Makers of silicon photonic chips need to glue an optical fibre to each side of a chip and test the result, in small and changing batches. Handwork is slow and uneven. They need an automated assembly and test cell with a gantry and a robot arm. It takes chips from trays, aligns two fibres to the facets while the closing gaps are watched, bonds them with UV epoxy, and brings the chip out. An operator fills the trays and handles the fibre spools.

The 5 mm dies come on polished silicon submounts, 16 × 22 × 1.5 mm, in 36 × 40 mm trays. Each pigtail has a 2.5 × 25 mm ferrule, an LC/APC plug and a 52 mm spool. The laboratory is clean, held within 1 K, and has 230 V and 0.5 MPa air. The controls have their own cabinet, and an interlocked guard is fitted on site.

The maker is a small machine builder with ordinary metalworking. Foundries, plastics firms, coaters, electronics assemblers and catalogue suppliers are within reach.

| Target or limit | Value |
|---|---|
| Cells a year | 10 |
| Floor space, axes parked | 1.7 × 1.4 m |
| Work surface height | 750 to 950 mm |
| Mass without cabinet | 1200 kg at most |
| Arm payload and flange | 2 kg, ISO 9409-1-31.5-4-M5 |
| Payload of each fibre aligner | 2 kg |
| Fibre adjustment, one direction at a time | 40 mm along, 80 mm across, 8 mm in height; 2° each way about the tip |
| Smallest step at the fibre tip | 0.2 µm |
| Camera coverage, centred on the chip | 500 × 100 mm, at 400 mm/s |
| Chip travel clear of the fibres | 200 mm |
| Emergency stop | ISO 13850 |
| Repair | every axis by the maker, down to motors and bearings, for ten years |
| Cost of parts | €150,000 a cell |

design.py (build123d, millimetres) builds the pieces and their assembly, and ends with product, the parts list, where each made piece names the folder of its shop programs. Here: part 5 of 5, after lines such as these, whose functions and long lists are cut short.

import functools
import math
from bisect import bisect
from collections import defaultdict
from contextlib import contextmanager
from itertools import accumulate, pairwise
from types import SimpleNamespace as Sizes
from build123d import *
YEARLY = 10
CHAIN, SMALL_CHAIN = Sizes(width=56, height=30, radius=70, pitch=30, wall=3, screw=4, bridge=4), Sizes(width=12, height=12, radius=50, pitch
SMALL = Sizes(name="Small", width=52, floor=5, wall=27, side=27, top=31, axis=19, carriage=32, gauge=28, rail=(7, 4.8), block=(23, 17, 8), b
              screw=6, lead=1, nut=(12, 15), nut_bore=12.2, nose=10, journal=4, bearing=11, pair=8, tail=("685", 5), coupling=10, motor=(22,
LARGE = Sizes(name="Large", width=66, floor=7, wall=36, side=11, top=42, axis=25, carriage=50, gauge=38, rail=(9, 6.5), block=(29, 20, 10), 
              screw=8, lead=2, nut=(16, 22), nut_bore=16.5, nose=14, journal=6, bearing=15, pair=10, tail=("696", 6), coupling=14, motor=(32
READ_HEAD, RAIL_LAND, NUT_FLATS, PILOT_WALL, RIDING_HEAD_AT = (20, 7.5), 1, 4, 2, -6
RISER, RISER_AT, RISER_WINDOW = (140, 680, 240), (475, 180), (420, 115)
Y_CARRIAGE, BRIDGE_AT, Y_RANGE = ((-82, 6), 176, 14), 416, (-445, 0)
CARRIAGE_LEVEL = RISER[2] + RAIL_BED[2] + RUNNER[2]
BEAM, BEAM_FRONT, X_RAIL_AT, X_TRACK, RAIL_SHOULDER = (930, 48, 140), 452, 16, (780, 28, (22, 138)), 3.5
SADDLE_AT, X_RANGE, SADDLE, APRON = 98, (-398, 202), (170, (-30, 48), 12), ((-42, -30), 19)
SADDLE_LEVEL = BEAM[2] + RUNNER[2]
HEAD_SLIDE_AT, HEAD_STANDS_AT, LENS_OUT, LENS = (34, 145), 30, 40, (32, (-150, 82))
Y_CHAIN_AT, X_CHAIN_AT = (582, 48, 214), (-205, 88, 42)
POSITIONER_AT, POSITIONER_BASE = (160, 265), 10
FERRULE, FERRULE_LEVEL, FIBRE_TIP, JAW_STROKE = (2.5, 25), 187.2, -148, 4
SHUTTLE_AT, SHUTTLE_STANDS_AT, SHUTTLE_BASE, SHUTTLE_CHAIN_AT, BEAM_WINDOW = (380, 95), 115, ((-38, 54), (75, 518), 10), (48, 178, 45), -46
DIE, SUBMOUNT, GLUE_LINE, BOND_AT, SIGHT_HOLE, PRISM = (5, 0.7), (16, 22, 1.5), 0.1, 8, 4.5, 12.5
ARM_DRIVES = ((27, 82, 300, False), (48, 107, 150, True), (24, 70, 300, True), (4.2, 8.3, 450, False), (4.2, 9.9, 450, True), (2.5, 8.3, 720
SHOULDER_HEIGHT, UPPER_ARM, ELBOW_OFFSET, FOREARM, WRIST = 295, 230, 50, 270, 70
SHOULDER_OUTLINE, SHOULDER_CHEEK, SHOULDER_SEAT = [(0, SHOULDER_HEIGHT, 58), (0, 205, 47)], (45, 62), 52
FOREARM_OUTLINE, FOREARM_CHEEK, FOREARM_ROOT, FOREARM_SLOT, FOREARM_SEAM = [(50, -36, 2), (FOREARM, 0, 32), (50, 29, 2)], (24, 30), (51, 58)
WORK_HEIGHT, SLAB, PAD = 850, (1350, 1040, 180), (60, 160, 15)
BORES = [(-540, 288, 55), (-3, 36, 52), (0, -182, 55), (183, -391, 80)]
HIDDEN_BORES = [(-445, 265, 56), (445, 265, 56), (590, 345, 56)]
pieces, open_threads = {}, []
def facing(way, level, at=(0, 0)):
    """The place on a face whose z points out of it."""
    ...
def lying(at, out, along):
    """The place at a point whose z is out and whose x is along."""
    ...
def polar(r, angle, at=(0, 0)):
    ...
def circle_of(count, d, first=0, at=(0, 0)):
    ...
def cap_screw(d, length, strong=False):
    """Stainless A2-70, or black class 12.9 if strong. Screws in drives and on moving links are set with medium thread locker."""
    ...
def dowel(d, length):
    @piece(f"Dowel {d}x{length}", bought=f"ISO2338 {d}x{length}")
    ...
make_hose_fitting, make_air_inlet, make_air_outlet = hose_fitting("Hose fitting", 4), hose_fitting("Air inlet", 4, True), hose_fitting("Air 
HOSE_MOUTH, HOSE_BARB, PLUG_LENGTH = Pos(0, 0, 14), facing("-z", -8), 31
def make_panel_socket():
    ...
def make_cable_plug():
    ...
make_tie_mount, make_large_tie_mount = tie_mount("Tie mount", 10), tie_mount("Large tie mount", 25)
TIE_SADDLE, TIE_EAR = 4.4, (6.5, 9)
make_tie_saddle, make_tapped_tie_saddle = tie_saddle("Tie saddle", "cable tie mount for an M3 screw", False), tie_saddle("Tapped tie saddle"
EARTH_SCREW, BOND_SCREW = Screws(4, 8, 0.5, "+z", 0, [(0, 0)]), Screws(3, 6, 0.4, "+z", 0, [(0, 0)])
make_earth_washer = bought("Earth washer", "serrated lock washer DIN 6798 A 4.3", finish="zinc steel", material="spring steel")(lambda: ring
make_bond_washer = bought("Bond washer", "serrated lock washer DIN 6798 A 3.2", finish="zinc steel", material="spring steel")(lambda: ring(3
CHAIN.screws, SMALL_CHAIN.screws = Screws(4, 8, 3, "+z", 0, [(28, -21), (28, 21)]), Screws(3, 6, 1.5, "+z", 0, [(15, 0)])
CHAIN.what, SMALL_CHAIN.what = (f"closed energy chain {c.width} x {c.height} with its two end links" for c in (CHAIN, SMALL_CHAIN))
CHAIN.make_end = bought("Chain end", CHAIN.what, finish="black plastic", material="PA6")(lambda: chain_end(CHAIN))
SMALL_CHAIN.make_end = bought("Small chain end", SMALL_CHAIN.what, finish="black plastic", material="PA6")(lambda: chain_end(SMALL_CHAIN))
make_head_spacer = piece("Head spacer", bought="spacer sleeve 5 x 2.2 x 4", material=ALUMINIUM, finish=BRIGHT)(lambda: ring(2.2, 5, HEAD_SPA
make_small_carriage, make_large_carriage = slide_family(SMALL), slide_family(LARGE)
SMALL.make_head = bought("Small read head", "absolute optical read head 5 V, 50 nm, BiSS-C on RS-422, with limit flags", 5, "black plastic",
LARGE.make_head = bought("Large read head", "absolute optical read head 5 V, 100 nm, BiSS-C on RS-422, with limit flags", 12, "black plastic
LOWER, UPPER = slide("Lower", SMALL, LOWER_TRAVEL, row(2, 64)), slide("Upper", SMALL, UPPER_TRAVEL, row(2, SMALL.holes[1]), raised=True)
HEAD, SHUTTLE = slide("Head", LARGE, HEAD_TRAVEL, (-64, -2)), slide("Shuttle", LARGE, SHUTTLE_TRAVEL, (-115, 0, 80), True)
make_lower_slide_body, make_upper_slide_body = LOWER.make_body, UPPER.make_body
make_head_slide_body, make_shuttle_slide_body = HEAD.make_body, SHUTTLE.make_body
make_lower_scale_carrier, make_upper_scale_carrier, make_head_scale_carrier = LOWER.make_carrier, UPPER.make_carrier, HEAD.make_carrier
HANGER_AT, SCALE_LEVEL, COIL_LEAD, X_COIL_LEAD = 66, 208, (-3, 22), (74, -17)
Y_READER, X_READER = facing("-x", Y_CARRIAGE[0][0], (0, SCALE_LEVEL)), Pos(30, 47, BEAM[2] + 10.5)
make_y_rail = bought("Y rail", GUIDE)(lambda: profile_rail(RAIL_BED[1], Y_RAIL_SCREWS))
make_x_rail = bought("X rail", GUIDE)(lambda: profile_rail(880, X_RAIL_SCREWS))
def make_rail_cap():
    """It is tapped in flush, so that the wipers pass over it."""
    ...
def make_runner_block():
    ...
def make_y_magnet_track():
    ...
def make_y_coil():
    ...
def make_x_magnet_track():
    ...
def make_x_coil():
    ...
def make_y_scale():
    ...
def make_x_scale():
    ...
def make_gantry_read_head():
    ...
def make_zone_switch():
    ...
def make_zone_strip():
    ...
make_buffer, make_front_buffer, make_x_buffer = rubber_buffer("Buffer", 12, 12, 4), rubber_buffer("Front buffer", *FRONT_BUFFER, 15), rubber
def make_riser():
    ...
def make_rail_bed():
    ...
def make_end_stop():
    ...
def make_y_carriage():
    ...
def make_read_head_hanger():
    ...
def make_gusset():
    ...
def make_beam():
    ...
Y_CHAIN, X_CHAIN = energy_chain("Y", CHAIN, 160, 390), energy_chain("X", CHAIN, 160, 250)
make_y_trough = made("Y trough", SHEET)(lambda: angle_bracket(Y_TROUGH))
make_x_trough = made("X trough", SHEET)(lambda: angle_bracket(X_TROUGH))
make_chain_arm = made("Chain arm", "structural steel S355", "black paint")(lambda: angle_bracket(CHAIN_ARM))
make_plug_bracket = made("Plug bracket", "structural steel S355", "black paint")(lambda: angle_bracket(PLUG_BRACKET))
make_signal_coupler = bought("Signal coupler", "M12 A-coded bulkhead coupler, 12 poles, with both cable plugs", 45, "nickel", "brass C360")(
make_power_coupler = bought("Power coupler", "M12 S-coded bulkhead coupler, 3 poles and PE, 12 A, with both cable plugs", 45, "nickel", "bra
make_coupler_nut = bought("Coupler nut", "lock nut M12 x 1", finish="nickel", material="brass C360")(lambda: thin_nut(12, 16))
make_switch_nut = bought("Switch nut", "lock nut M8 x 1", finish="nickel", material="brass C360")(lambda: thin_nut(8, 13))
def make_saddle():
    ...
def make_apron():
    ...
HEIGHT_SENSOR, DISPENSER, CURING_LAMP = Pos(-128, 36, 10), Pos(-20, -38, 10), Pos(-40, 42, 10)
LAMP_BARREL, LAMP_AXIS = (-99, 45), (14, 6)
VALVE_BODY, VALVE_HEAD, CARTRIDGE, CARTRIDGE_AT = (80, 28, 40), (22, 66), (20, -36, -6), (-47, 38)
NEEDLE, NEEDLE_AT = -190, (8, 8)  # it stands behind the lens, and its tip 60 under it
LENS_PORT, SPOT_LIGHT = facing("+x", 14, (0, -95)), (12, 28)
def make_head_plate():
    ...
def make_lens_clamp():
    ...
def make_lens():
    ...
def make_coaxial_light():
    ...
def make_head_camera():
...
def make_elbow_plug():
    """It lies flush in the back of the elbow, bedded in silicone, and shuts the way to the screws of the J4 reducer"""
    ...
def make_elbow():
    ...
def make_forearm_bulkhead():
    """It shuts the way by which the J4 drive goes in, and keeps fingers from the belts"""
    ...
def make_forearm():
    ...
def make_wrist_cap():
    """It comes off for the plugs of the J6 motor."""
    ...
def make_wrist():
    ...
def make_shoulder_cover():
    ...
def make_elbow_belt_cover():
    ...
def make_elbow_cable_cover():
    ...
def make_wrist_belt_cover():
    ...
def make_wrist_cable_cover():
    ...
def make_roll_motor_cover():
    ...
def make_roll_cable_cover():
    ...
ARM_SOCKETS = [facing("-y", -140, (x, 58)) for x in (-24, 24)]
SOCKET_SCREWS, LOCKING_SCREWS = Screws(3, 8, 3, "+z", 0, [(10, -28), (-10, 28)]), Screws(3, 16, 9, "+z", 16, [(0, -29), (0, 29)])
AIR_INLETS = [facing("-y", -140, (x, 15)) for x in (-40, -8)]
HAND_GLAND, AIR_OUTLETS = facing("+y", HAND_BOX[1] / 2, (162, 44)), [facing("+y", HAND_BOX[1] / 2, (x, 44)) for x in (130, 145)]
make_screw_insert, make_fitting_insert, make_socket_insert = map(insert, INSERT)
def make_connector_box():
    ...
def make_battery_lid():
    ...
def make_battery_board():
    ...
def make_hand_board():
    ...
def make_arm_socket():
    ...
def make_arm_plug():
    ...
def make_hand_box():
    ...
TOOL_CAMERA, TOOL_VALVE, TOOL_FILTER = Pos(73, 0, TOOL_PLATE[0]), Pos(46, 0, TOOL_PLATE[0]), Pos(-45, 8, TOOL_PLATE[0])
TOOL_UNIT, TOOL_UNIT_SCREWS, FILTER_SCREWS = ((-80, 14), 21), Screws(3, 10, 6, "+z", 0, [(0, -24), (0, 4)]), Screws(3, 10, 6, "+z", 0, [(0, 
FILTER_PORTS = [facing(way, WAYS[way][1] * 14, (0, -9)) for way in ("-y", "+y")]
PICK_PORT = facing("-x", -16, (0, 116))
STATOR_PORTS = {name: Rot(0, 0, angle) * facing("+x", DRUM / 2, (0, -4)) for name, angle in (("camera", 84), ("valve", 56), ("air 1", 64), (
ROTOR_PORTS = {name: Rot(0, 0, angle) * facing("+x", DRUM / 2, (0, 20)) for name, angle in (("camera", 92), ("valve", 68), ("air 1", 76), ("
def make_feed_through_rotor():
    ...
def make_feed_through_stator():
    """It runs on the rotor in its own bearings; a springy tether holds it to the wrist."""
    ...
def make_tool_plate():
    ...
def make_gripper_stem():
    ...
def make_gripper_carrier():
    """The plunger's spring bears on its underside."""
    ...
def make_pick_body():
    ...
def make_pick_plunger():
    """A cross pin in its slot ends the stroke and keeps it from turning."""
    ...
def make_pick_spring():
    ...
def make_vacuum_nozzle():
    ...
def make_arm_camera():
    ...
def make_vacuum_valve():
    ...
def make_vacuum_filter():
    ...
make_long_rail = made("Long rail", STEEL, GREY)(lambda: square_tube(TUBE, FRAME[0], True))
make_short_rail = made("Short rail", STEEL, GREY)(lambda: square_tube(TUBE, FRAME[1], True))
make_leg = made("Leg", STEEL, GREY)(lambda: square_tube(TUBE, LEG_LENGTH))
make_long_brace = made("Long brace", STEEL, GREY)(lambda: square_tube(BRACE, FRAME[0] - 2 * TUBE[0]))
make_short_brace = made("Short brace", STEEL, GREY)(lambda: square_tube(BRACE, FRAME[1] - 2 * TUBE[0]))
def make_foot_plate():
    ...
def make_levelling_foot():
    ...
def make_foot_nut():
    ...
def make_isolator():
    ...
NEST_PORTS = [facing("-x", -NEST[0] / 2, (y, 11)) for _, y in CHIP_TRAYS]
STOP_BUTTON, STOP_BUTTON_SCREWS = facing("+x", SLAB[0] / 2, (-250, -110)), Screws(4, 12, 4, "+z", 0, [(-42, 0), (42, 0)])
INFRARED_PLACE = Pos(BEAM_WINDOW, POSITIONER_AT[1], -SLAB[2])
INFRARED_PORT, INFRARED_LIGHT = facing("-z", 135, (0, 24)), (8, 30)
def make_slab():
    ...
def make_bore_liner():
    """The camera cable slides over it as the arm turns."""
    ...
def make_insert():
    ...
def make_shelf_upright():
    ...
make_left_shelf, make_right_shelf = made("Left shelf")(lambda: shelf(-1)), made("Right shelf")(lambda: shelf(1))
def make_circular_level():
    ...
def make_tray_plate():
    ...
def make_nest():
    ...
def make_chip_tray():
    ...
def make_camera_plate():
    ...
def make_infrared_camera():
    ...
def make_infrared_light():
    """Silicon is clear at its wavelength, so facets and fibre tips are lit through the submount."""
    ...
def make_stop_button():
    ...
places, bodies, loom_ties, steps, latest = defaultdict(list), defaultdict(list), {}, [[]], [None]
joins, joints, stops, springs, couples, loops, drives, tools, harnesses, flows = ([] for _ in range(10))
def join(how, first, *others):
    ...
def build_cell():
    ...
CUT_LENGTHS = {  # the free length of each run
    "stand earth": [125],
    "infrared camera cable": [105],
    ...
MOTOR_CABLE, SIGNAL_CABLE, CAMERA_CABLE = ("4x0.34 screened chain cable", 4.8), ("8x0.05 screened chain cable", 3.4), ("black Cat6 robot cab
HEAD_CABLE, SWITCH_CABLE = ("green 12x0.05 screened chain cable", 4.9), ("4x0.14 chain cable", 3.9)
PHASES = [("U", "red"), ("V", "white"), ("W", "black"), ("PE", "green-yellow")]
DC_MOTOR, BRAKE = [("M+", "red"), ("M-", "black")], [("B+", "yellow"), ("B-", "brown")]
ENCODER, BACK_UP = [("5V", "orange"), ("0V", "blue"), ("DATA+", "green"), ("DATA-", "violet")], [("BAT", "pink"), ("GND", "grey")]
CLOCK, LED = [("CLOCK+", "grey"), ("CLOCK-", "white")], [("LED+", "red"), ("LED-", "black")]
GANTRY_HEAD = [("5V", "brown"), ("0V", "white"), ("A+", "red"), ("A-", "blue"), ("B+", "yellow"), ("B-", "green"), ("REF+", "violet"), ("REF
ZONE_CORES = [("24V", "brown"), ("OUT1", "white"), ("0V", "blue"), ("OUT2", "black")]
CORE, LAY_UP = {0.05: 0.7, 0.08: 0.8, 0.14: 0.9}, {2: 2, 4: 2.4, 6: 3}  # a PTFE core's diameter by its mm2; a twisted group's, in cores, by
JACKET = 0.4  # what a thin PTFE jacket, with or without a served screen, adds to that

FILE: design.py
class Harness:
    """It is laid after the last piece that was put. An end's site has z along the way out; a hold's has x along the bundle."""

    def __init__(self, name):
        self.lengths = iter(CUT_LENGTHS.get(name) or CUT_LENGTHS.get(name.partition(" ")[2], ()))
        self.entry = {"name": name, "after": latest[0], "ends": {}, "holds": {}, "runs": [], "wires": [], "cables": []}
        harnesses.append(self.entry)

    def end(self, key, site, on, by, **more):
        self.entry["ends"][key] = {**({"on": on} if on else {"body": site.body}), "by": by, "at": site.point(0, 0, 0), "out": site.way("+z"), "row": site.way("+x"), **more}

    def outlet(self, key, bench, x, y):
        self.end(key, bench.at(Pos(x, y, -SLAB[2] - 10)), None, "open", fitted_in_place=True)

    def hold(self, key, site, height=0, **more):
        self.entry["holds"][key] = {"at": site.point(0, 0, height), "along": site.way("+x"), **more}

    def tie(self, key, site, on, d, way="+z", travel=25, large=False):
        """Sticks a tie mount on a piece, for a bundle that is d across."""
        mount = self.entry["after"] = site.put(make_large_tie_mount if large or d > 10 else make_tie_mount, way=way, travel=travel)
        join("glue", on, mount)
        self.hold(key, site, 3.1 + d / 2, tie=mount)

    def saddle(self, key, d):
        """Ties a bundle that is d across to the screwed saddle of this name."""
        site, saddle = loom_ties[key]
        self.hold(key, site, TIE_SADDLE + 0.1 + d / 2, tie=saddle)

    def run(self, first, last, *leads, **more):
        """Each lead is a site and points in it."""
        points = [site.point(*point) for site, *spots in leads for point in spots]
        self.entry["runs"].append({"via": [first, next(self.lengths, 0), *points, last], **more})

    def chain(self, name, chain, d):
        for key, link in ((name + " fixed", chain.fixed), (name + " moving", chain.moving)):
            self.hold(key, link.site.at(Pos(0.5 * chain.size.pitch, 0, 0) * Rot(0, 0, 180)), chain.size.wall + chain.size.bridge + 0.1 + d / 2, tie=link.copy)
        self.run(name + " fixed", name + " moving", chain=True, **{"in": chain.copy})

    def wires(self, unit, cores, first, last, size, amps, pins=(1, 1)):
        self.entry["wires"] += [[f"{unit} {net}".strip(), f"{first}.{pins[0] + k}", f"{last}.{pins[1] + k}", f"{size} {colour}", amps] for k, (net, colour) in enumerate(cores)]

    def twisted(self, unit, cores, first, last, mm2, amps, pins=(1, 1), jacket=None, rating=""):
        self.entry["cables"].append({"kind": f"{cores[0][1]} {len(cores)}x{mm2} " + (f"{jacket} PTFE robot cable" if jacket else "twisted robot cores") + rating,
                                     "d": round(CORE[mm2] * LAY_UP[len(cores)] + JACKET * bool(jacket), 1), "from": first, "to": last,
                                     "cores": [[f"{unit} {net}".strip(), str(pins[0] + k), str(pins[1] + k), colour, amps] for k, (net, colour) in enumerate(cores)]})

    def cable(self, kind, first, last, cores=(), amps=0.1):
        taken = sum(len(cable.get("cores", ())) for cable in self.entry["cables"])
        listed = {"cores": [[f"{last} {net}", str(taken + k + 1), str(k + 1), colour, amps] for k, (net, colour) in enumerate(cores)]} if cores else {}
        self.entry["cables"].append({"kind": kind[0], "d": kind[1], "from": first, "to": last, **listed})


def coloured(colour, kind):
    return f"{colour} {kind[0]}", kind[1]


def on_face(site, at, out, along):
    return site.at(lying(at, out, along))


def motor_end(h, name, slide):
    s = slide.kind.size
    h.end(name + " motor", on_face(slide.flange, (s.motor[0] / 2, 0, s.motor[1] - 5.5), "+x", "+y"), slide.motor, "JST PH 2" if s is SMALL else "Micro-Fit 2x2", keyed="numbered sleeves")


def head_end(h, name, slide):
    s = slide.kind.size
    h.end(name + " head", on_face(slide.reader, (READ_HEAD[0] / 2, s.width / 2 + 4.5, s.top - 8), "+x", "+z"), slide.head, "lead", pitch=1)

def wire_positioner(p):
    """Two looms, each from three sockets to the motors and read heads of three slides."""
    site, low = p.site, POSITIONER_BASE + 3
    ways = {"x1": [(5, -26, low), (-8, 0, low), (12, 36, low), (52, 46, low), (56, 80, low), (50, 115, low)], "x2": [], "x3": [(55, -52, low), (58, -80, low), (50, -115, low)],
            "y1": [(122, -112, 45), (122, -112, 20)], "y2": [(-55, 182, 45), (-45, 175, 22), (-20, 138, low + 2)], "y3": [(5, -184, 45), (-10, -180, 22), (-22, -145, low + 2)]}
    anchors = {"y1": ((88, -104), "-x"), "y2": ((10, 128), "+x"), "y3": ((10, -128), "+x")}
    for k, (place, names) in enumerate(zip(SOCKET_BLOCKS, (("x1", "x2", "y2"), ("y3", "x3", "y1")))):
        h = Harness(f"{p.name} loom {k + 1}")
        h.tie("block", site.at(place * Pos(-42, 0, 0)), p.base, 5.5)
        for name, mouth, socket in zip(names, SOCKET_MOUTHS, p.sockets[3 * k:]):
            slide = p.slides[name]
            h.end(name, site.at(place * mouth * facing("-z", -7)), socket, "solder", pins={str(n + 1): site.at(place * mouth).point(*at, -7) for n, at in enumerate(circle_of(8, 4.5))})
            motor_end(h, name, slide)
            head_end(h, name, slide)
            h.hold(name + " wall", slide.wall, 4.8, tie=slide.mount)
            h.run(name, "block")
            if name in anchors:
                h.tie(name + " base", on_face(site, (*anchors[name][0], POSITIONER_BASE), "+z", anchors[name][1]), p.base, 3.4, [(0, 0, 5), (-100, 0, 0), (0, 0, 300)])
                h.run(name + " base", "block")
            h.run(name + " wall", name + " base" if name in anchors else "block", (site, *ways[name]), cover="braid")
            h.run(name + " wall", name + " motor", (slide.site, *((slide.kind.end + x, y, z) for x, y, z in ((1, 32, 8), (14, 33, 3), (50, 31, 10)))))
            h.run(name + " wall", name + " head")
            h.twisted(f"{p.name} {name}", DC_MOTOR, name, name + " motor", 0.08, 0.5)
            h.twisted(f"{p.name} {name}", ENCODER + CLOCK, name, name + " head", 0.05, 0.1, (3, 1), "screened")
        p.names += names


def plug_positioner(bench, slab, p):
    site = p.site
    for k, (way, place) in enumerate(zip((1, -1), SOCKET_BLOCKS)):
        h = Harness(f"{p.name} positioner cables {k + 1}")
        plugs = site.at(place).put_all(make_cable_plug, SOCKET_MOUTHS, "+x", 40)
        h.tie("slab", on_face(site, (228, way * 130, 0), "+z", "+y"), slab, 10.4)
        h.outlet("cabinet", site, 285, way * 10)
        h.run("slab", "cabinet", (site, (238, way * 85, 22), (275, way * 35, 28), (285, way * 12, -30)))
        for n, (name, mouth, plug, socket) in enumerate(zip(p.names[3 * k:], SOCKET_MOUTHS, plugs, p.sockets[3 * k:])):
            h.end(name, site.at(place * mouth * Pos(0, 0, PLUG_LENGTH)), socket, "M8 8", drawn=plug, keyed="numbered sleeves")
            h.run(name, "slab", (site, (190 - 6 * way * (n - 1), way * 205 + 16 * (n - 1), 14)))
            h.cable((("grey", "blue", "black")[n] + " 8x0.14 screened hybrid cable, twisted pairs, the motor pair under its own screen", 5), "cabinet", name)


def wire_shuttle(bench, shuttle):
    h = Harness("shuttle cables")
    motor_end(h, "shuttle", shuttle)
    h.tie("base", on_face(bench, (28, 470, SHUTTLE_BASE[2]), "+z", "+y"), shuttle.base, 4.8, [(0, 0, 25), (200, 0, 0)])
    h.outlet("cabinet", bench, 24, 560)
    h.run("shuttle motor", "base", (bench, (33, 296, 62), (29, 335, 24), (28, 400, 15)))
    h.run("base", "cabinet", (bench, (24, 530, 14), (24, 558, -30)))
    h.cable(MOTOR_CABLE, "cabinet", "shuttle motor", DC_MOTOR + BRAKE, 2.5)
    h = Harness("shuttle chain")
    head_end(h, "shuttle", shuttle)
    h.outlet("cabinet", bench, 50, 550)
    h.chain("chain", shuttle.chain, 7.4)
    ways = [(-20, 32, 28), (-4, 44, 18), (30, 48, 17)], [(50, -6, 34), (50, 24, 25)], [(47, -8, 24), (46, 24, 18)]
    for k, (port, fitting, way) in enumerate(zip(CHUCK_PORTS, shuttle.ports, ways), 1):
        h.end(f"chuck {k}", shuttle.top.at(port * ELBOW_MOUTH), fitting, "fitting")
        h.run(f"chuck {k}", "chain moving", (shuttle.top, *way))
        h.cable(("blue PU hose 3x2", 3), "cabinet", f"chuck {k}")
    h.run("shuttle head", "chain moving", (bench, (42, 298, 112), (47, 303, 135), (48, 280, 152)))
    h.run("chain fixed", "cabinet", (bench, (49, 355, 46), (50, 430, 16), (50, 520, 14), (50, 549, -25)), cover="ties")
    h.cable(SIGNAL_CABLE, "cabinet", "shuttle head")


def wire_gantry(g):
    bench, bridge, saddle, head = g.bench, g.bridge, g.saddle, g.slide.top
    left, right = g.sides
    moving = bench.at(body="Y")

    def riser_ends(h, side, way, names):
        for name in names:
            if "coil" in name:
                h.end(name, moving.at(Pos(way * (RISER_AT[0] + COIL_LEAD[0]), BRIDGE_AT + COIL_LEAD[1], CARRIAGE_LEVEL)), side.coil, "lead")
            else:
                h.end(name, on_face(side.hanger, (Y_CARRIAGE[0][0] + 4, way * 18, SCALE_LEVEL), (0, way, 0), "+z"), side.reader, "lead")

    leads = {"left head": (HEAD_CABLE, GANTRY_HEAD, 0.1, [(-392, 548, 235), (-400, 565, 315), (-470, 545, 335), (-525, 490, 345)]), "left coil": (coloured("orange", MOTOR_CABLE), PHASES, 2.5, [])}
    couplers = list(zip(leads, g.coupler_places, g.couplers, ("M12 A-coded, 12 poles", "M12 S-coded, 4 poles")))
    for name, place, coupler, coding in couplers:
        h, (kind, cores, amps, way) = Harness(name + " lead"), leads[name]
        riser_ends(h, left, -1, [name])
        h.end("coupler", bridge.at(place * facing("-z", -28)), coupler, "mould", keyed=coding)
        h.run(name, "coupler", (moving, *way))
        h.cable(kind, "coupler", name, cores, amps)

    h = Harness("gantry")
    h.outlet("cabinet", bench, *HIDDEN_BORES[2][:2])
    h.chain("Y", g.y_chain, 20)
    h.run("Y fixed", "cabinet", (bench, (583, 285, 222), (590, 343, 140)), cover="ties")
    h.tie("trough", bridge.at(Pos(330, X_CHAIN_AT[1], X_CHAIN_AT[2])), g.brackets[make_x_trough], 20)
    h.run("Y moving", "trough", (moving, (578, 500, 370), (520, 552, 366), (420, 542, 355)), cover="ties")
    riser_ends(h, right, 1, ["right coil", "right head"])
    h.run("right coil", "trough", (moving, (478, 442, 345), (490, 490, 388), (450, 530, 380)))
    h.run("right head", "trough", (moving, (388, 548, 228), (330, 585, 290), (280, 590, 338), (272, 562, 364), (300, 541, 355)))
    h.chain("X", g.x_chain, 16)
    h.run("trough", "X fixed", cover="ties")
    for k, x in enumerate((200, -80, -360)):
        h.tie(f"beam {k + 1}", on_face(bridge, (x, BEAM[1], 105), "+y", "+x"), g.beam, 8.5)
        h.run(f"beam {k}" if k else "trough", f"beam {k + 1}")
    for name, place, coupler, coding in couplers:
        h.end(name, bridge.at(place * Pos(0, 0, 26)), coupler, "mould", keyed=coding)
        h.run(name, "beam 3", (bridge, (place.position.X + 25, 40, 190), (-425, 54, 135)))
    h.end("X coil", saddle.at(Pos(*X_COIL_LEAD, SADDLE_LEVEL)), g.coil, "lead")
    h.end("X head", on_face(saddle.at(X_READER), (18, 0, -4), "+x", "+y"), g.reader, "lead")
    motor_end(h, "Z", g.slide)
    head_end(h, "Z", g.slide)
    h.end("camera", g.optics.at(Pos(0, 0, LENS[1][1] + 52)), g.camera, "RJ45")
    h.end("height sensor", on_face(head.at(HEIGHT_SENSOR), (16, 0, 16), "+x", "+y"), g.sensor, "lead")
    h.end("lamp", on_face(head.at(CURING_LAMP), (LAMP_BARREL[1], *LAMP_AXIS), "+x", "+y"), g.lamp, "lead")
    h.end("light", on_face(g.optics.at(LENS_PORT), (0, SPOT_LIGHT[0] / 2, SPOT_LIGHT[1] - 4), "+y", "+z"), g.light, "lead")
    h.end("dispenser", on_face(head.at(DISPENSER), (VALVE_HEAD[1], 0, VALVE_BODY[2] - 14), "+x", "+y"), g.dispenser, "fitting")
    h.tie("head left", head.at(Pos(140, 44, 10)), g.plate, 7.6)
    h.tie("head right", head.at(Pos(140, -30, 10)), g.plate, 4)
    for name, way in (("X coil", [(40, 80, 200), (70, 35, 230), (74, -8, 218)]), ("X head", [(50, 118, 185), (96, 85, 155)]),
                      ("Z motor", [(10, 82, 220), (0, 30, 290), (-45, -25, 310), (-30, -65, 305)]), ("Z head", [(10, 84, 200), (20, 50, 225), (-8, -25, 235), (-5, -72, 200)]),
                      ("camera", [(30, 84, 230), (40, 30, 400), (34, -70, 450), (34, -126, 390)]),
                      ("head left", [(20, 84, 230), (0, 30, 370), (-10, -50, 420), (-10, -98, 370)]), ("head right", [(45, 84, 230), (85, 30, 370), (75, -50, 420), (64, -100, 370)])):
        h.run("X moving", name, (saddle, *way))
    h.tie("height sensor tie", head.at(Pos(10, 36, 10)), g.plate, 6)
    h.run("head left", "height sensor tie")
    h.run("height sensor tie", "height sensor", (head, (-40, 31, 26)))
    h.run("head left", "lamp")
    h.run("head right", "dispenser")
    h.run("height sensor tie", "light")
    for name, switch in g.zone_switches.items():
        h.end(name, switch.lead, switch.copy, "lead")
    h.run("Y zone", "trough", (moving, (315, 492, 235), (280, 560, 285), (258, 588, 335), (268, 560, 364), (300, 541, 355)))
    h.run("X moving", "X zone", (saddle, (10, 84, 215), (5, 58, 250), (0, 35, 230)))
    for name in ("left coil", "right coil", "X coil"):
        h.cable(MOTOR_CABLE, "cabinet", name, PHASES, 2.5)
    h.cable(coloured("orange", MOTOR_CABLE), "cabinet", "Z motor", DC_MOTOR + BRAKE, 2.5)
    for name in ("left head", "right head", "X head"):
        h.cable(HEAD_CABLE, "cabinet", name, GANTRY_HEAD)
    for name in g.zone_switches:
        h.cable(SWITCH_CABLE, "cabinet", name, ZONE_CORES)
    h.cable(("2x0.25 chain cable", 4.2), "cabinet", "light", LED, 0.35)
    for name, colour in (("Z head", "violet"), ("lamp", "black"), ("height sensor", "grey")):
        h.cable(coloured(colour, SIGNAL_CABLE), "cabinet", name)
    h.cable(CAMERA_CABLE, "cabinet", "camera")
    h.cable(("white PU hose 4x2.5", 4), "cabinet", "dispenser")
    h, valve = Harness("cartridge hose"), head.at(DISPENSER)
    h.end("valve", on_face(valve, (28, -VALVE_BODY[1] / 2, CARTRIDGE_AT[1] - 4), "-y", "+x"), g.dispenser, "fitting")
    h.end("cartridge", on_face(valve, (CARTRIDGE[2] - 12, CARTRIDGE_AT[0] - CARTRIDGE[0] / 2 - 7, CARTRIDGE_AT[1]), "-y", "+x"), g.cartridge, "fitting")
    h.run("valve", "cartridge", (valve, (22, -62, 38), (2, -86, 38)))
    h.cable(("white PU hose 4x2.5", 4), "valve", "cartridge")


ARM_HOSE = ("blue PU hose 2x1.2", 2)
LOOM = {"base": 10, "shoulder": 9.4, "upper arm": 8.6, "elbow": 7.8, "forearm": 7.8, "cheek": 4}  # the bundle's diameter at each tie
WRIST_LOOP = [(x, -FOREARM_CHEEK[1] - 8, z) for x, z in (polar(r, angle, (FOREARM, 0)) for r, angle in ((20, 90), (20, 30), (20, -30), (20, -90), (18, -145), (10, -190)))]


def wire_arm(a):
    """One loom runs from the sockets through the hollow reducers and trunnions to the six motors and the hand box.
    It has no jackets or screens: the fine PTFE wires of each plug are twisted into a group, which keeps the phases' field off the signals.
    These lie loose and greased, so that each takes a joint's twist by itself.
    It lies along the axes of J1 and J4 for 150 mm or more, and J5 winds and unwinds a loop under the cover."""
    h = Harness("arm loom")
    for name, place, socket in zip(("power", "signal"), ARM_SOCKETS, a.sockets):
        h.end(name, a.base.at(place * facing("-z", -7) * Rot(0, 0, 90)), socket, "DF11 2x16", fitted_in_place=True, keyed="coding pins")  # the crimp insert of the heavy-duty socket
    h.entry["ends"].update({"battery": {"board": a.battery, "ref": "J1", "fitted_in_place": True}, "hand": {"board": a.hand_board, "ref": "J1", "fitted_in_place": True}})
    for k, (gear, link) in enumerate(zip((J1, J2, J3, J4, J5, J6), (a.base, a.shoulder, a.upper, a.forearm, a.forearm, a.wrist)), 1):
        for name, place, plug in ((f"J{k}", gear.motor.power, f"Micro-Fit 2x{gear.motor.pairs}"), (f"J{k} signal", gear.motor.signal, "JST GH 6")):
            h.end(name, link.at(gear.motor_place * place), a.motors[k], plug, fitted_in_place=True, keyed="by the branch's length")
    for k, (inlet, outlet) in enumerate(zip(AIR_INLETS, AIR_OUTLETS)):
        h.end(f"inlet {k + 1}", a.base.at(inlet * HOSE_BARB), a.inlets[k], "fitting")
        h.end(f"outlet {k + 1}", a.forearm.at(outlet * HOSE_BARB), a.outlets[k], "fitting")
    for key, d in LOOM.items():
        h.saddle(key, d)
    box = on_face(a.base, (12, -84, 52), "+z", (1, 1, 0))
    h.entry["ends"]["box"] = {"body": box.body, "by": "strip", "at": box.point(0, 0, 0), "along": box.way("+x")}  # here each encoder's back-up pair parts from its other cores
    for name in ("power", "signal", "battery", "inlet 1", "inlet 2"):
        h.run(name, "box")
    h.run("box", "base")
    h.run("base", "shoulder", (a.base, (32, 14, 15), (16, 20, 12), (3, 8, 17), (0, 0, 36), (0, 0, 80)), (a.shoulder, (0, 0, 160), (0, -18, 176), (-2, -45, 176), (-18, -62, 190), (-14, -62, 215)))
    h.run("shoulder", "upper arm", (a.shoulder, (0, -66, 270), (0, -58, 293)), (a.upper, (0, -35, 0), (25, -14, 4), (85, -18, 17), (112, -38, 23), (140, -49, 33)))
    h.run("upper arm", "elbow", (a.upper, (212, -54, 12), (UPPER_ARM - 2, -45, 0)), (a.elbow, (0, -22, 0), (-11, 0, 7)))
    h.run("elbow", "forearm", (a.elbow, (-16, 1, 48), (-4, 0, 55), (15, 0, ELBOW_OFFSET)), (a.forearm, (70, 0, 0), (100, -7, 4)))
    for name in ("hand", "outlet 1", "outlet 2"):
        h.run("forearm", name, (a.forearm, (146, -3, 27)))
    h.run("forearm", "cheek", (a.forearm, (144, -12, 7), (144, -32, 11)))
    h.hold("wrist", on_face(a.wrist, (-24, -11, 10), "+z", "-x"))
    h.run("cheek", "wrist", (a.forearm, (235, -38, 14), *WRIST_LOOP, (FOREARM, -30, 0)), (a.wrist, (-2, -18, 3), (-9, -11, 9)))
    for k, (first, *leads) in enumerate((("base", (a.base, (34, 8, 10), (20, 2, 10), (8, -6, 14))), ("shoulder", (a.shoulder, (12, -62, 254), (24, -64, 238), (16, -68, 214))),
                                         ("upper arm", (a.upper, (190, -52, 14), (176, -52, 6), (156, -53, 10))), ("forearm", (a.forearm, (146, 8, 0), (142, 18, 0))),
                                         ("forearm", (a.forearm, (150, 0, 6))), ("wrist", (a.wrist, (-36, -12, 7), (-42, -4, 2), (-34, 0, 0)))), 1):
        h.run(first, f"J{k}", *leads)
        h.run(first, f"J{k} signal", *leads)
    ways = {"base": (a.base, (0, -80, 85)), "shoulder": (a.shoulder, (-12, -58, 258)), "upper arm": (a.upper, (190, -48, 18)), "elbow": (a.elbow, (-10, -2, 46), (2, 0, 42), (2, 4, 24)),
            "cheek": (a.forearm, (146, -36, 4)), "wrist": (a.wrist, (-36, -12, 6), (-38, -12, 14), (-30, -10, 15))}
    for key, (site, screw) in a.earths.items():
        h.end(f"{key} earth", on_face(site, (0, 0, BOND_SCREW.grip), "+x", "+z"), screw, "ring M3", fitted_in_place=True)
        h.run("box" if key == "base" else key, f"{key} earth", ways[key])
    for first, last in zip(ways, list(ways)[1:]):
        h.wires("", PHASES[3:], f"{first} earth", f"{last} earth", "0.5 mm2 PTFE", 0)
    power_pin = 1
    for k, (*_, brake) in enumerate(ARM_DRIVES, 1):
        (mm2, amps), cores = (0.14, 1) if k < 4 else (0.08, 0.6), PHASES + BRAKE * brake
        h.twisted(f"J{k}", cores, "power", f"J{k}", mm2, amps, (power_pin, 1), rating=", PTFE 600 V")
        power_pin += len(cores)
        encoder = [(f"J{k} {net}", colour) for net, colour in ENCODER]
        h.twisted("", encoder, "signal", "box", 0.05, 0.1, (4 * k - 3, 6 * k - 5))
        h.twisted("", BACK_UP, "battery", "box", 0.05, 0.001, (2 * k - 1, 6 * k - 1))
        h.twisted("", encoder + BACK_UP, "box", f"J{k} signal", 0.05, 0.1, (6 * k - 5, 1))
    h.twisted("", [("+24V", "brown"), ("0V", "blue"), ("HAND_OUT", "white"), ("HAND_IN", "black")], "signal", "hand", 0.08, 0.1, (25, 1))
    for k in (1, 2):
        h.cable(ARM_HOSE, f"inlet {k}", f"outlet {k}")
    h.entry["after"] = a.open_at
    for name, place, socket, spot, screw, way in zip(("power", "signal"), ARM_SOCKETS, a.sockets, BOND_SPOTS, a.base.bonds, (-1, 1)):
        h = Harness(f"{name} socket bond")
        h.end("shell", a.base.at(place * facing("-z", -7, (7.5 * way, 18))), socket, "screw")
        h.end("base", on_face(a.base.at(spot), (0, 0, EARTH_SCREW.grip), (-way, 0, 0), "+z"), screw, "ring M4")
        h.run("base", "shell", (a.base, (5 * way, -84, 98), (24 * way, -104, 84)))
        h.wires("", PHASES[3:], "base", "shell", "1.5 mm2", 0)
        h.entry["after"] = a.open_at
    h = Harness("hand socket")
    h.entry["ends"]["board"] = {"board": a.hand_board, "ref": "J2"}
    h.end("socket", a.forearm.at(HAND_GLAND * facing("-z", -7)), a.gland, "solder", pitch=1.5)
    h.run("board", "socket")
    h.twisted("", HAND_CORES, "board", "socket", 0.08, 0.1)
    h.entry["after"] = a.gland


HAND_CORES = [("TOOL_24V", "brown"), ("VALVE", "white"), ("0V", "blue"), ("SWITCH", "black")]
TOOL_CABLE, TOOL_HOSE = ("yellow 4x0.14 robot cable", 3.8), ("yellow PU hose 3x2", 3)


def plug_arm(bench, a, nest):
    bore = bench.at(Pos(*BORES[3][:2], 0))
    for name, kind, place, socket in zip(("power", "signal"), (("30x0.25 screened cable", 11), ("30x0.14 screened cable", 9.5)), ARM_SOCKETS, a.sockets):
        plug = a.base.at(place).put(make_arm_plug, travel=40)
        a.base.at(place).screw(LOCKING_SCREWS, 40)
        h = Harness(f"arm {name} cable")
        h.end("arm", a.base.at(place * Pos(0, 0, 78)), socket, "heavy-duty", drawn=plug, keyed="coding pins")
        h.outlet("cabinet", bore, place.position.X / 3, -8)
        h.run("arm", "cabinet", (bore, (place.position.X / 2, 10, 30)))
        h.cable(kind, "cabinet", "arm")
    h = Harness("arm earth")
    h.end("stud", on_face(a.base.at(EARTH_SPOT), (0, 0, EARTH_SCREW.grip), "+x", "+z"), a.base.earth, "ring M4")
    h.outlet("cabinet", bore, 2, -30)
    h.run("stud", "cabinet", (a.base, (104, -66, 18), (88, -110, 28), (56, -170, 55), (38, -235, 66)), (bore, (8, -12, 30)), dressed=True)
    h.wires("", PHASES[3:], "cabinet", "stud", "4 mm2", 0)
    mouths = [a.base.at(place) for place in AIR_INLETS] + [nest.site.at(place) for place in NEST_PORTS]
    for k, (mouth, fitting, at) in enumerate(zip(mouths, a.inlets + nest.ports, ((-26, 8), (-18, 22), (24, -8), (14, -26)))):
        h = Harness(f"air hose {k + 1}")
        h.end("fitting", mouth.at(HOSE_MOUTH), fitting, "fitting")
        h.outlet("cabinet", bore, *at)
        h.run("fitting", "cabinet", (bore, (*at, -5)))
        h.cable(("blue PU hose 4x2.5", 4), "cabinet", "fitting")
    valve, camera = a.flange.at(TOOL_VALVE), a.flange.at(TOOL_CAMERA)
    span, _ = TOOL_UNIT
    mouths = [a.flange.at(TOOL_FILTER * port * HOSE_MOUTH) for port in FILTER_PORTS]
    h = Harness("filter hose")
    h.end("valve", on_face(valve, (-10, -62, -9), "-x", "+y"), a.valve, "fitting")
    h.end("filter", mouths[0], a.filter_ports[0], "fitting")
    h.run("valve", "filter", (a.flange, (-20, -58, 17)))
    h.cable(("blue PU hose 4x2.5", 4), "valve", "filter")
    h = Harness("pick hose")
    h.end("filter", mouths[1], a.filter_ports[1], "fitting")
    h.end("nozzle", a.flange.at(PICK_PORT * HOSE_MOUTH), a.pick_port, "fitting")
    h.run("filter", "nozzle", (a.flange, (-47, 58, 36), (-52, 40, 75), (-55, 12, 106)))
    h.cable(("clear PU hose 4x2.5", 4), "filter", "nozzle")
    h = Harness("tool camera lead")
    h.end("rotor", a.flange.at(ROTOR_PORTS["camera"]), a.rotor, "lead")
    h.end("camera", camera.at(facing("+y", span[1], (0, -9))), a.camera, "mould")
    h.run("rotor", "camera", (a.flange, (36, 72, 20)))
    h.cable(CAMERA_CABLE, "rotor", "camera")
    for name, x, z, bulge in (("valve", -4, -6, 46), ("air 1", 4, -6, 54), ("air 2", 4, -13, 60)):
        h = Harness(f"tool {name} lead")
        h.end("rotor", a.flange.at(ROTOR_PORTS[name]), a.rotor, "fitting" if "air" in name else "lead")
        h.end("valve", valve.at(facing("+y", span[1], (x, z))), a.valve, "fitting" if "air" in name else "lead")
        h.run("rotor", "valve", (a.flange, (34, bulge, 19)))
        h.cable(TOOL_HOSE, "rotor", "valve") if "air" in name else h.cable(TOOL_CABLE, "rotor", "valve", HAND_CORES)
    plug, ports = a.forearm.at(HAND_GLAND).put(make_cable_plug, travel=40), {name: a.stator_site.at(place) for name, place in STATOR_PORTS.items()}
    h = Harness("tool lines")  # the yellow arch crosses J5 alone
    h.end("plug", a.forearm.at(HAND_GLAND * Pos(0, 0, PLUG_LENGTH)), a.gland, "M8 8", drawn=plug)
    h.end("valve", ports["valve"], a.stator, "lead")
    h.saddle("hand box", 7.4)
    h.hold("breakout", on_face(ports["air 1"], (0, 0, 42), "+x", "-z"))
    h.run("hand box", "breakout", (a.forearm, (226, 20, 94), (285, -10, 95), (320, -60, 50)), cover="yellow sleeve")
    h.run("plug", "hand box", (a.forearm, (145, 76, 46), (120, 52, 54)))
    h.run("breakout", "valve")
    h.cable(TOOL_CABLE, "plug", "valve", HAND_CORES)
    for k, place in enumerate(AIR_OUTLETS, 1):
        h.end(f"outlet {k}", a.forearm.at(place * HOSE_MOUTH), a.outlets[k - 1], "fitting")
        h.end(f"air {k}", ports[f"air {k}"], a.stator, "fitting")
        h.run(f"outlet {k}", "hand box", (a.forearm, (place.position.X - 12, 58, 45), (112, 44, 52)))
        h.run("breakout", f"air {k}")
        h.cable(TOOL_HOSE, f"outlet {k}", f"air {k}")
    h = Harness("arm camera cable")  # the black arch crosses J4 and J5
    h.end("camera", ports["camera"], a.stator, "lead")
    h.end("cabinet", bore.at(facing("-y", 260, (18, -SLAB[2] - 130))), None, "open", fitted_in_place=True)
    h.tie("shoulder", on_face(a.shoulder, (0, SHOULDER_CHEEK[1] + 19, SHOULDER_HEIGHT), "+y", (-1, 0, 6)), a.belt_cover, 5.5, large=True)
    h.saddle("elbow side", 5.5)
    h.run("elbow side", "camera", (a.forearm, (70, 30, 110), (160, -10, 140), (250, -70, 110), (310, -100, 30)))
    h.run("shoulder", "elbow side", (a.shoulder, (-8, 98, 350), (5, 115, 425), (100, 92, 515)))
    h.run("shoulder", "cabinet", (a.shoulder, (60, 90, 190)), (bore, (20, 24, 20), (18, 22, -200), (18, 40, -420), (18, 105, -490), (18, 180, -400)))
    h.cable(CAMERA_CABLE, "cabinet", "camera")


def wire_bench(bench, infrared, light, button):
    h = Harness("infrared camera cable")
    h.end("camera", bench.at(INFRARED_PLACE * facing("-z", 0)), infrared, "RJ45")
    h.end("cabinet", bench.at(INFRARED_PLACE * Pos(0, 0, -120)), None, "open")
    h.run("camera", "cabinet")
    h.cable(("Cat6 cable", 5.5), "cabinet", "camera")
    h, port = Harness("infrared light cable"), bench.at(INFRARED_PLACE * INFRARED_PORT)
    h.end("light", port.at(Pos(0, 0, INFRARED_LIGHT[1])), light, "lead")
    h.end("cabinet", port.at(facing("-z", 255)), None, "open")
    h.run("light", "cabinet")
    h.cable(("2x0.14 cable", 3), "cabinet", "light", LED, 0.3)
    h = Harness("stop cable")
    h.end("stop", bench.at(STOP_BUTTON * facing("-y", -46, (0, 22))), button, "lead")
    h.end("cabinet", bench.at(STOP_BUTTON * facing("+y", -160, (0, 22))), None, "open")
    h.run("stop", "cabinet")
    h.cable(("4x0.5 cable", 6), "cabinet", "stop", [("11", "brown"), ("12", "white"), ("21", "blue"), ("22", "black")])


FIBRE_GAP = POSITIONER_AT[0] + FIBRE_TIP - DIE[0] / 2
HEAD_AT = (SADDLE_AT + HEAD_SLIDE_AT[0], BEAM_FRONT + APRON[0][0] - LARGE.top)
RAISED = {"J2": -50, "J3": -2, "J5": 52}


def over_die(y, z, aside=0):
    """The gantry brings a point of the head over the die."""
    return {"X": y + aside - HEAD_AT[0], "Y": POSITIONER_AT[1] + z - HEAD_AT[1]}


def needle_over(aside):
    return over_die(DISPENSER.position.Y + NEEDLE_AT[0], DISPENSER.position.Z + NEEDLE_AT[1], aside)


def lamp_over(aside):
    return over_die(CURING_LAMP.position.Y + LAMP_AXIS[0], CURING_LAMP.position.Z + LAMP_AXIS[1], aside)


def approach(inward, sideways):
    """Both positioners shift their platforms without tilting them."""
    shifts = {"x1": inward, "x2": -inward, "x3": -inward, "y1": -sideways, "y2": sideways, "y3": -sideways}
    return {f"{side} {axis}": shift for side in ("left", "right") for axis, shift in shifts.items()}


def copies(make):
    return [place * make() for place in places[make]]


if __name__ == "__main__":
    build_cell()
    assembly = Compound(children=[
        *copies(make_long_rail),  # Long rail
        *copies(make_short_rail),  # Short rail
        *copies(make_leg),  # Leg
        *copies(make_long_brace),  # Long brace
        *copies(make_short_brace),  # Short brace
        *copies(make_foot_plate),  # Foot plate
        *copies(make_levelling_foot),  # Levelling foot
        *copies(make_foot_nut),  # Foot nut
        *copies(make_earth_washer),  # Earth washer
        *copies(cap_screw(4, 8)),  # Screw M4x8
        *copies(make_isolator),  # Isolator
        *copies(make_slab),  # Slab
        *copies(make_insert),  # Insert
        *copies(make_bore_liner),  # Bore liner
        *copies(make_infrared_camera),  # Infrared camera
        *copies(make_infrared_light),  # Infrared light
        *copies(make_camera_plate),  # Camera plate
        *copies(cap_screw(3, 10)),  # Screw M3x10
        *copies(cap_screw(6, 16)),  # Screw M6x16
        *copies(make_stop_button),  # Stop button
        *copies(cap_screw(4, 12)),  # Screw M4x12
        *copies(make_shuttle_base),  # Shuttle base
        *copies(make_shuttle_pedestal),  # Shuttle pedestal
        *copies(make_chain_ledge),  # Chain ledge
        *copies(cap_screw(6, 20)),  # Screw M6x20
        *copies(dowel(3, 8)),  # Dowel 3x8
        *copies(make_shuttle_slide_body),  # Shuttle slide body
        *copies(LARGE.tail_bearing[0]),  # Large tail bearing inner ring
        *copies(LARGE.tail_bearing[1]),  # Large tail bearing outer ring
        *copies(SHUTTLE.make_rail),  # Shuttle guide rail
        *copies(LARGE.make_block),  # Large guide block
        *copies(cap_screw(3, 8)),  # Screw M3x8
        *copies(make_large_carriage),  # Large carriage
        *copies(LARGE.make_nut),  # Large ball nut
        *copies(cap_screw(3, 20)),  # Screw M3x20
        *copies(SHUTTLE.make_spindle),  # Shuttle ball screw
        *copies(LARGE.fixed_bearing[0]),  # Large fixed bearing inner ring
        *copies(LARGE.fixed_bearing[1]),  # Large fixed bearing outer ring
        *copies(LARGE.make_lock_nut),  # Large lock nut
        *copies(LARGE.make_ring_nut),  # Large ring nut
        *copies(J5.make_wheel),  # Plain pulley 20T bore 5
        *copies(set_screw(2, 3)),  # Set screw M2x3
        *copies(LARGE.make_motor),  # Large slide motor
        *copies(LARGE.make_rotor),  # Large slide rotor
        *copies(J5.make_pinion),  # Pulley 20T bore 5
        *copies(SHUTTLE_BELT.make_belt),  # Shuttle belt
        *copies(make_belt_housing),  # Belt housing
        *copies(cap_screw(3, 12)),  # Screw M3x12
        *copies(SHUTTLE.make_scale),  # Shuttle scale
        *copies(make_head_spacer),  # Head spacer
        *copies(LARGE.make_head),  # Large read head
        *copies(cap_screw(2, 16)),  # Screw M2x16
        *copies(cap_screw(4, 10)),  # Screw M4x10
        *copies(make_chip_holder),  # Chip holder
        *copies(dowel(5, 16)),  # Dowel 5x16
        *copies(make_prism),  # Prism
        *copies(make_vacuum_chuck),  # Vacuum chuck
        *copies(make_calibration_target),  # Calibration target
        *copies(make_elbow_fitting),  # Elbow fitting
        *copies(make_chip),  # Chip
        *copies(SHUTTLE_CHAIN.make),  # Shuttle chain
        *copies(SMALL_CHAIN.make_end),  # Small chain end
        *copies(cap_screw(3, 6)),  # Screw M3x6
        *copies(make_tie_mount),  # Tie mount
        *copies(make_positioner_base),  # Positioner base
        *copies(make_lower_slide_body),  # Lower slide body

        *copies(SMALL.tail_bearing[0]),  # Small tail bearing inner ring
        *copies(SMALL.tail_bearing[1]),  # Small tail bearing outer ring
        *copies(LOWER.make_rail),  # Lower guide rail
        *copies(SMALL.make_block),  # Small guide block
        *copies(cap_screw(2, 6)),  # Screw M2x6
        *copies(make_small_carriage),  # Small carriage
        *copies(SMALL.make_nut),  # Small ball nut
        *copies(LOWER.make_spindle),  # Lower ball screw
        *copies(SMALL.fixed_bearing[0]),  # Small fixed bearing inner ring
        *copies(SMALL.fixed_bearing[1]),  # Small fixed bearing outer ring
        *copies(SMALL.make_lock_nut),  # Small lock nut
        *copies(SMALL.make_ring_nut),  # Small ring nut
        *copies(SMALL.make_coupling),  # Small coupling
        *copies(SMALL.make_motor),  # Small slide motor
        *copies(SMALL.make_rotor),  # Small slide rotor
        *copies(make_lower_scale_carrier),  # Lower scale carrier
        *copies(LOWER.make_scale),  # Lower scale
        *copies(cap_screw(2, 8)),  # Screw M2x8
        *copies(SMALL.make_head),  # Small read head
        *copies(cap_screw(2, 14)),  # Screw M2x14
        *copies(make_upper_slide_body),  # Upper slide body
        *copies(UPPER.make_rail),  # Upper guide rail
        *copies(UPPER.make_spindle),  # Upper ball screw
        *copies(make_upper_scale_carrier),  # Upper scale carrier
        *copies(UPPER.make_scale),  # Upper scale
        *copies(make_middle_foot),  # Middle foot
        *copies(make_left_foot),  # Left foot
        *copies(make_right_foot),  # Right foot
        *copies(make_ball_socket),  # Ball socket
        *copies(make_ball_stud),  # Ball stud
        *copies(make_strut),  # Strut
        *copies(make_platform),  # Platform
        *copies(make_hinge_pin),  # Hinge pin
        *copies(make_hinge_inner_ring),  # Hinge bearing inner ring
        *copies(make_hinge_outer_ring),  # Hinge bearing outer ring
        *copies(make_hinge_spacer),  # Hinge spacer
        *copies(make_wave_washer),  # Wave washer
        *copies(make_hinge_nut),  # Hinge nut
        *copies(make_socket_block),  # Socket block
        *copies(make_end_post),  # End post
        *copies(make_side_post),  # Side post
        *copies(make_panel_socket),  # Panel socket
        *copies(make_positioner_cover),  # Positioner cover
        *copies(dowel(3, 14)),  # Dowel 3x14
        *copies(make_shield),  # Shield
        *copies(make_tool_bracket),  # Tool bracket
        *copies(make_fibre_adapter),  # Fibre adapter
        *copies(cap_screw(4, 20)),  # Screw M4x20
        *copies(make_gripper_finger),  # Gripper finger
        *copies(make_force_sensor),  # Force sensor
        *copies(make_sensor_guard),  # Sensor guard
        *copies(cap_screw(3, 25)),  # Screw M3x25
        *copies(make_ferrule),  # Ferrule
        *copies(make_clamp_cylinder),  # Clamp cylinder
        *copies(make_clamp_jaw),  # Clamp jaw
        *copies(make_fibre_spool),  # Fibre spool
        *copies(make_spool_magnet),  # Spool magnet
        *copies(make_cable_plug),  # Cable plug
        *copies(make_large_tie_mount),  # Large tie mount
        *copies(make_shelf_upright),  # Shelf upright
        *copies(cap_screw(6, 25)),  # Screw M6x25
        *copies(make_left_shelf),  # Left shelf
        *copies(make_right_shelf),  # Right shelf
        *copies(make_circular_level),  # Circular level
        *copies(cap_screw(5, 12)),  # Screw M5x12
        *copies(make_tray_plate),  # Tray plate
        *copies(make_nest),  # Nest
        *copies(make_chip_tray),  # Chip tray
        *copies(make_hose_fitting),  # Hose fitting
        *copies(make_riser),  # Riser
        *copies(make_y_scale),  # Y scale
        *copies(cap_screw(12, 180)),  # Screw M12x180
        *copies(make_rail_bed),  # Rail bed
        *copies(make_y_rail),  # Y rail
        *copies(cap_screw(5, 35)),  # Screw M5x35
        *copies(make_rail_cap),  # Rail cap
        *copies(make_runner_block),  # Runner block
        *copies(make_y_magnet_track),  # Y magnet track
        *copies(make_y_coil),  # Y coil
        *copies(cap_screw(4, 45)),  # Screw M4x45
        *copies(make_y_carriage),  # Y carriage
        *copies(cap_screw(4, 16)),  # Screw M4x16
        *copies(make_read_head_hanger),  # Read head hanger
        *copies(make_gantry_read_head),  # Gantry read head
        *copies(make_end_stop),  # End stop
        *copies(make_front_buffer),  # Front buffer
        *copies(make_buffer),  # Buffer
        *copies(make_zone_strip),  # Zone strip
        *copies(make_zone_switch),  # Zone switch
        *copies(make_switch_nut),  # Switch nut
        *copies(make_gusset),  # Gusset
        *copies(cap_screw(6, 22)),  # Screw M6x22
        *copies(make_beam),  # Beam
        *copies(make_x_rail),  # X rail
        *copies(cap_screw(5, 20)),  # Screw M5x20
        *copies(make_x_magnet_track),  # X magnet track
        *copies(make_x_coil),  # X coil
        *copies(cap_screw(5, 60)),  # Screw M5x60
        *copies(make_x_scale),  # X scale
        *copies(make_x_buffer),  # X buffer
        *copies(make_y_trough),  # Y trough
        *copies(cap_screw(5, 10)),  # Screw M5x10
        *copies(make_x_trough),  # X trough
        *copies(make_chain_arm),  # Chain arm
        *copies(make_plug_bracket),  # Plug bracket
        *copies(make_signal_coupler),  # Signal coupler
        *copies(make_power_coupler),  # Power coupler
        *copies(make_coupler_nut),  # Coupler nut
        *copies(make_saddle),  # Saddle
        *copies(make_apron),  # Apron
        *copies(cap_screw(5, 16)),  # Screw M5x16
        *copies(make_head_slide_body),  # Head slide body
        *copies(HEAD.make_rail),  # Head guide rail
        *copies(HEAD.make_spindle),  # Head ball screw
        *copies(LARGE.make_coupling),  # Large coupling
        *copies(make_head_scale_carrier),  # Head scale carrier
        *copies(HEAD.make_scale),  # Head scale
        *copies(make_head_plate),  # Head plate
        *copies(make_lens_clamp),  # Lens clamp
        *copies(make_height_sensor),  # Height sensor
        *copies(make_curing_lamp),  # Curing lamp
        *copies(make_dispenser),  # Dispenser
        *copies(make_cartridge),  # Cartridge
        *copies(make_lens),  # Lens
        *copies(cap_screw(4, 18)),  # Screw M4x18
        *copies(make_coaxial_light),  # Coaxial light
        *copies(make_head_camera),  # Head camera
        *copies(Y_CHAIN.make),  # Y chain
        *copies(CHAIN.make_end),  # Chain end
        *copies(X_CHAIN.make),  # X chain
        *copies(dowel(6, 16)),  # Dowel 6x16
        *copies(make_arm_base),  # Arm base
        *copies(make_blanking_screw),  # Blanking screw
        *copies(J1.make_housing),  # J1 circular spline
        *copies(J1.make_output),  # J1 flexspline
        *copies(J1.make_input),  # J1 wave generator
        *copies(dowel(4, 10)),  # Dowel 4x10
        *copies(J1.make_wheel),  # Plain pulley 44T bore 30
        *copies(set_screw(3, 4)),  # Set screw M3x4
        *copies(J1.make_liner),  # J1 liner
        *copies(make_base_spacer),  # Base spacer
        *copies(J1_SERVO.make_stator),  # Base servo stator
        *copies(J1_SERVO.make_rotor),  # Base servo rotor
        *copies(make_base_motor_plate),  # Base motor plate
        *copies(J1.make_pinion),  # Pulley 38T bore 8
        *copies(J1.make_belt),  # J1 belt
        *copies(cap_screw(4, 35)),  # Screw M4x35
        *copies(make_shoulder),  # Shoulder
        *copies(cap_screw(5, 16, True)),  # Drive screw M5x16
        *copies(make_upper_arm),  # Upper arm
        *copies(SHOULDER_PIN.bearing[0]),  # Shoulder bearing inner ring
        *copies(SHOULDER_PIN.bearing[1]),  # Shoulder bearing outer ring
        *copies(J2.make_housing),  # J2 circular spline
        *copies(J2.make_output),  # J2 flexspline
        *copies(J2.make_input),  # J2 wave generator
        *copies(J2.make_wheel),  # Plain pulley 48T bore 12
        *copies(make_shoulder_trunnion),  # Shoulder trunnion
        *copies(BRAKE_SERVO.make_stator),  # Brake servo stator
        *copies(BRAKE_SERVO.make_rotor),  # Brake servo rotor
        *copies(J2.make_pinion),  # Pulley 24T bore 8
        *copies(J2.make_belt),  # J2 belt
        *copies(make_elbow),  # Elbow
        *copies(make_tapped_tie_saddle),  # Tapped tie saddle
        *copies(ELBOW_PIN.bearing[0]),  # Elbow bearing inner ring
        *copies(ELBOW_PIN.bearing[1]),  # Elbow bearing outer ring
        *copies(J3.make_housing),  # J3 circular spline
        *copies(J3.make_output),  # J3 flexspline
        *copies(J3.make_input),  # J3 wave generator
        *copies(J3.make_wheel),  # Plain pulley 24T bore 8
        *copies(cap_screw(4, 16, True)),  # Drive screw M4x16
        *copies(make_elbow_trunnion),  # Elbow trunnion
        *copies(make_elbow_spacer),  # Elbow spacer
        *copies(make_elbow_motor_plate),  # Elbow motor plate
        *copies(J3.make_belt),  # J3 belt
        *copies(cap_screw(4, 25)),  # Screw M4x25
        *copies(make_forearm),  # Forearm
        *copies(J4.make_housing),  # J4 circular spline
        *copies(J4.make_output),  # J4 flexspline
        *copies(J4.make_input),  # J4 wave generator
        *copies(J4.make_wheel),  # Plain pulley 42T bore 20
        *copies(J4.make_liner),  # J4 liner
        *copies(make_roll_spacer),  # Roll spacer
        *copies(ROLL_SERVO.make_stator),  # Roll servo stator
        *copies(ROLL_SERVO.make_rotor),  # Roll servo rotor
        *copies(make_roll_motor_plate),  # Roll motor plate
        *copies(cap_screw(2.5, 6)),  # Screw M2.5x6
        *copies(J4.make_pinion),  # Pulley 28T bore 5
        *copies(J4.make_belt),  # J4 belt
        *copies(cap_screw(3, 18)),  # Screw M3x18
        *copies(make_tie_sleeve),  # Tie sleeve
        *copies(cap_screw(3, 12, True)),  # Drive screw M3x12
        *copies(make_forearm_bulkhead),  # Forearm bulkhead
        *copies(make_screw_insert),  # Insert M3
        *copies(make_wrist),  # Wrist
        *copies(WRIST_PIN.bearing[0]),  # Wrist bearing inner ring
        *copies(WRIST_PIN.bearing[1]),  # Wrist bearing outer ring
        *copies(J5.make_housing),  # J5 circular spline
        *copies(J5.make_output),  # J5 flexspline
        *copies(J5.make_input),  # J5 wave generator
        *copies(dowel(2, 6)),  # Dowel 2x6
        *copies(cap_screw(3, 8, True)),  # Drive screw M3x8
        *copies(make_wrist_trunnion),  # Wrist trunnion
        *copies(PITCH_SERVO.make_stator),  # Pitch servo stator
        *copies(PITCH_SERVO.make_rotor),  # Pitch servo rotor
        *copies(make_pitch_motor_plate),  # Pitch motor plate
        *copies(J5.make_belt),  # J5 belt
        *copies(FLANGE_SERVO.make_stator),  # Flange servo stator
        *copies(FLANGE_SERVO.make_rotor),  # Flange servo rotor
        *copies(make_flange_motor_disc),  # Flange motor disc
        *copies(cap_screw(2.5, 4)),  # Screw M2.5x4
        *copies(J6.make_housing),  # J6 circular spline
        *copies(J6.make_output),  # J6 flexspline
        *copies(J6.make_input),  # J6 wave generator
        *copies(make_tool_flange),  # Tool flange
        *copies(make_loom_post),  # Loom post
        *copies(make_tie_saddle),  # Tie saddle
        *copies(make_bond_washer),  # Bond washer
        *copies(make_connector_box),  # Connector box
        *copies(make_fitting_insert),  # Insert M5
        *copies(make_arm_socket),  # Arm socket
        *copies(make_air_inlet),  # Air inlet
        *copies(make_battery_board),  # Battery board
        *copies(make_battery_lid),  # Battery lid
        *copies(make_hand_box),  # Hand box
        *copies(make_socket_insert),  # Insert M8
        *copies(make_hand_board),  # Hand board
        *copies(make_air_outlet),  # Air outlet
        *copies(make_elbow_plug),  # Elbow plug
        *copies(make_wrist_cap),  # Wrist cap
        *copies(make_shoulder_cover),  # Shoulder cover
        *copies(make_elbow_belt_cover),  # Elbow belt cover
        *copies(make_elbow_cable_cover),  # Elbow cable cover
        *copies(make_roll_motor_cover),  # Roll motor cover
        *copies(make_roll_cable_cover),  # Roll cable cover
        *copies(make_wrist_belt_cover),  # Wrist belt cover
        *copies(make_wrist_cable_cover),  # Wrist cable cover
        *copies(cap_screw(8, 30)),  # Screw M8x30
        *copies(make_feed_through_rotor),  # Feed-through rotor
        *copies(make_feed_through_stator),  # Feed-through stator
        *copies(dowel(5, 10)),  # Dowel 5x10
        *copies(make_tool_plate),  # Tool plate
        *copies(make_gripper_stem),  # Gripper stem
        *copies(make_gripper_carrier),  # Gripper carrier
        *copies(make_pick_body),  # Pick body
        *copies(cap_screw(3, 16)),  # Screw M3x16
        *copies(make_pick_spring),  # Pick spring
        *copies(make_pick_plunger),  # Pick plunger
        *copies(dowel(3, 20)),  # Dowel 3x20
        *copies(make_vacuum_nozzle),  # Vacuum nozzle
        *copies(make_arm_camera),  # Arm camera
        *copies(make_vacuum_valve),  # Vacuum valve
        *copies(make_vacuum_filter),  # Vacuum filter
        *copies(cap_screw(4, 14)),  # Screw M4x14
        *copies(make_arm_plug),  # Arm plug
    ])
    product = {
        "name": "Photonics assembly and test cell",
        "yearly": YEARLY,
        "pieces": pieces, "bodies": bodies, "joins": joins, "joints": joints, "stops": stops, "springs": springs, "couples": couples, "loops": loops,
        "drives": drives, "tools": tools, "order": steps[0],
        "harnesses": harnesses,
        "spec": {"grams": 1000000, "mates": [["Tool flange-1", "PCD 31.5"]], "flows": flows},
        "show": [
            {"move": {"J1": 5, "J2": 3.95, "J3": 3.2, "J5": -7.15, "J6": 5, "X": 150, "shuttle": -25}, "seconds": 0.4},  # pick a chip from the nest
            {"move": {**RAISED, "shuttle": -70}, "seconds": 0.6},
            {"move": {"J1": 186.25, "J4": 30, "J6": -83.75, "shuttle": 0}, "seconds": 0.8},  # turn its facets toward the fibres
            {"move": {"J2": -6.13, "J3": -18.82, "J4": 0, "J5": 24.95}, "seconds": 0.5},  # set it on the chuck
            {"move": RAISED, "seconds": 0.5},
            {"move": {"J1": 60, "J6": 0, **over_die(0, LENS_OUT), "Z": -50, **approach(FIBRE_GAP - 1, -4)}, "seconds": 1},  # the camera comes into focus, and the fibres close in
            {"move": {**needle_over(BOND_AT), **approach(FIBRE_GAP - 0.02, 0)}, "seconds": 0.3},  # the fibres find first light
            {"move": {"Z": -73}, "seconds": 0.3},  # the needle comes down on a ferrule
            {"move": needle_over(-BOND_AT), "seconds": 0.2},  # and on the other
            {"move": {"Z": -50}, "seconds": 0.4},
            {"move": lamp_over(-BOND_AT), "seconds": 0.3},  # the lamp cures one bond
            {"move": lamp_over(BOND_AT), "seconds": 0.2},  # and the other
            {"move": {"left jaw": JAW_STROKE, "right jaw": JAW_STROKE}, "seconds": 0.1},  # the jaws let go
            {"move": {"X": -380, "Y": -150, "Z": -15}, "seconds": 0.7},  # the head clears the way, for the spools to be set over
        ],
    }
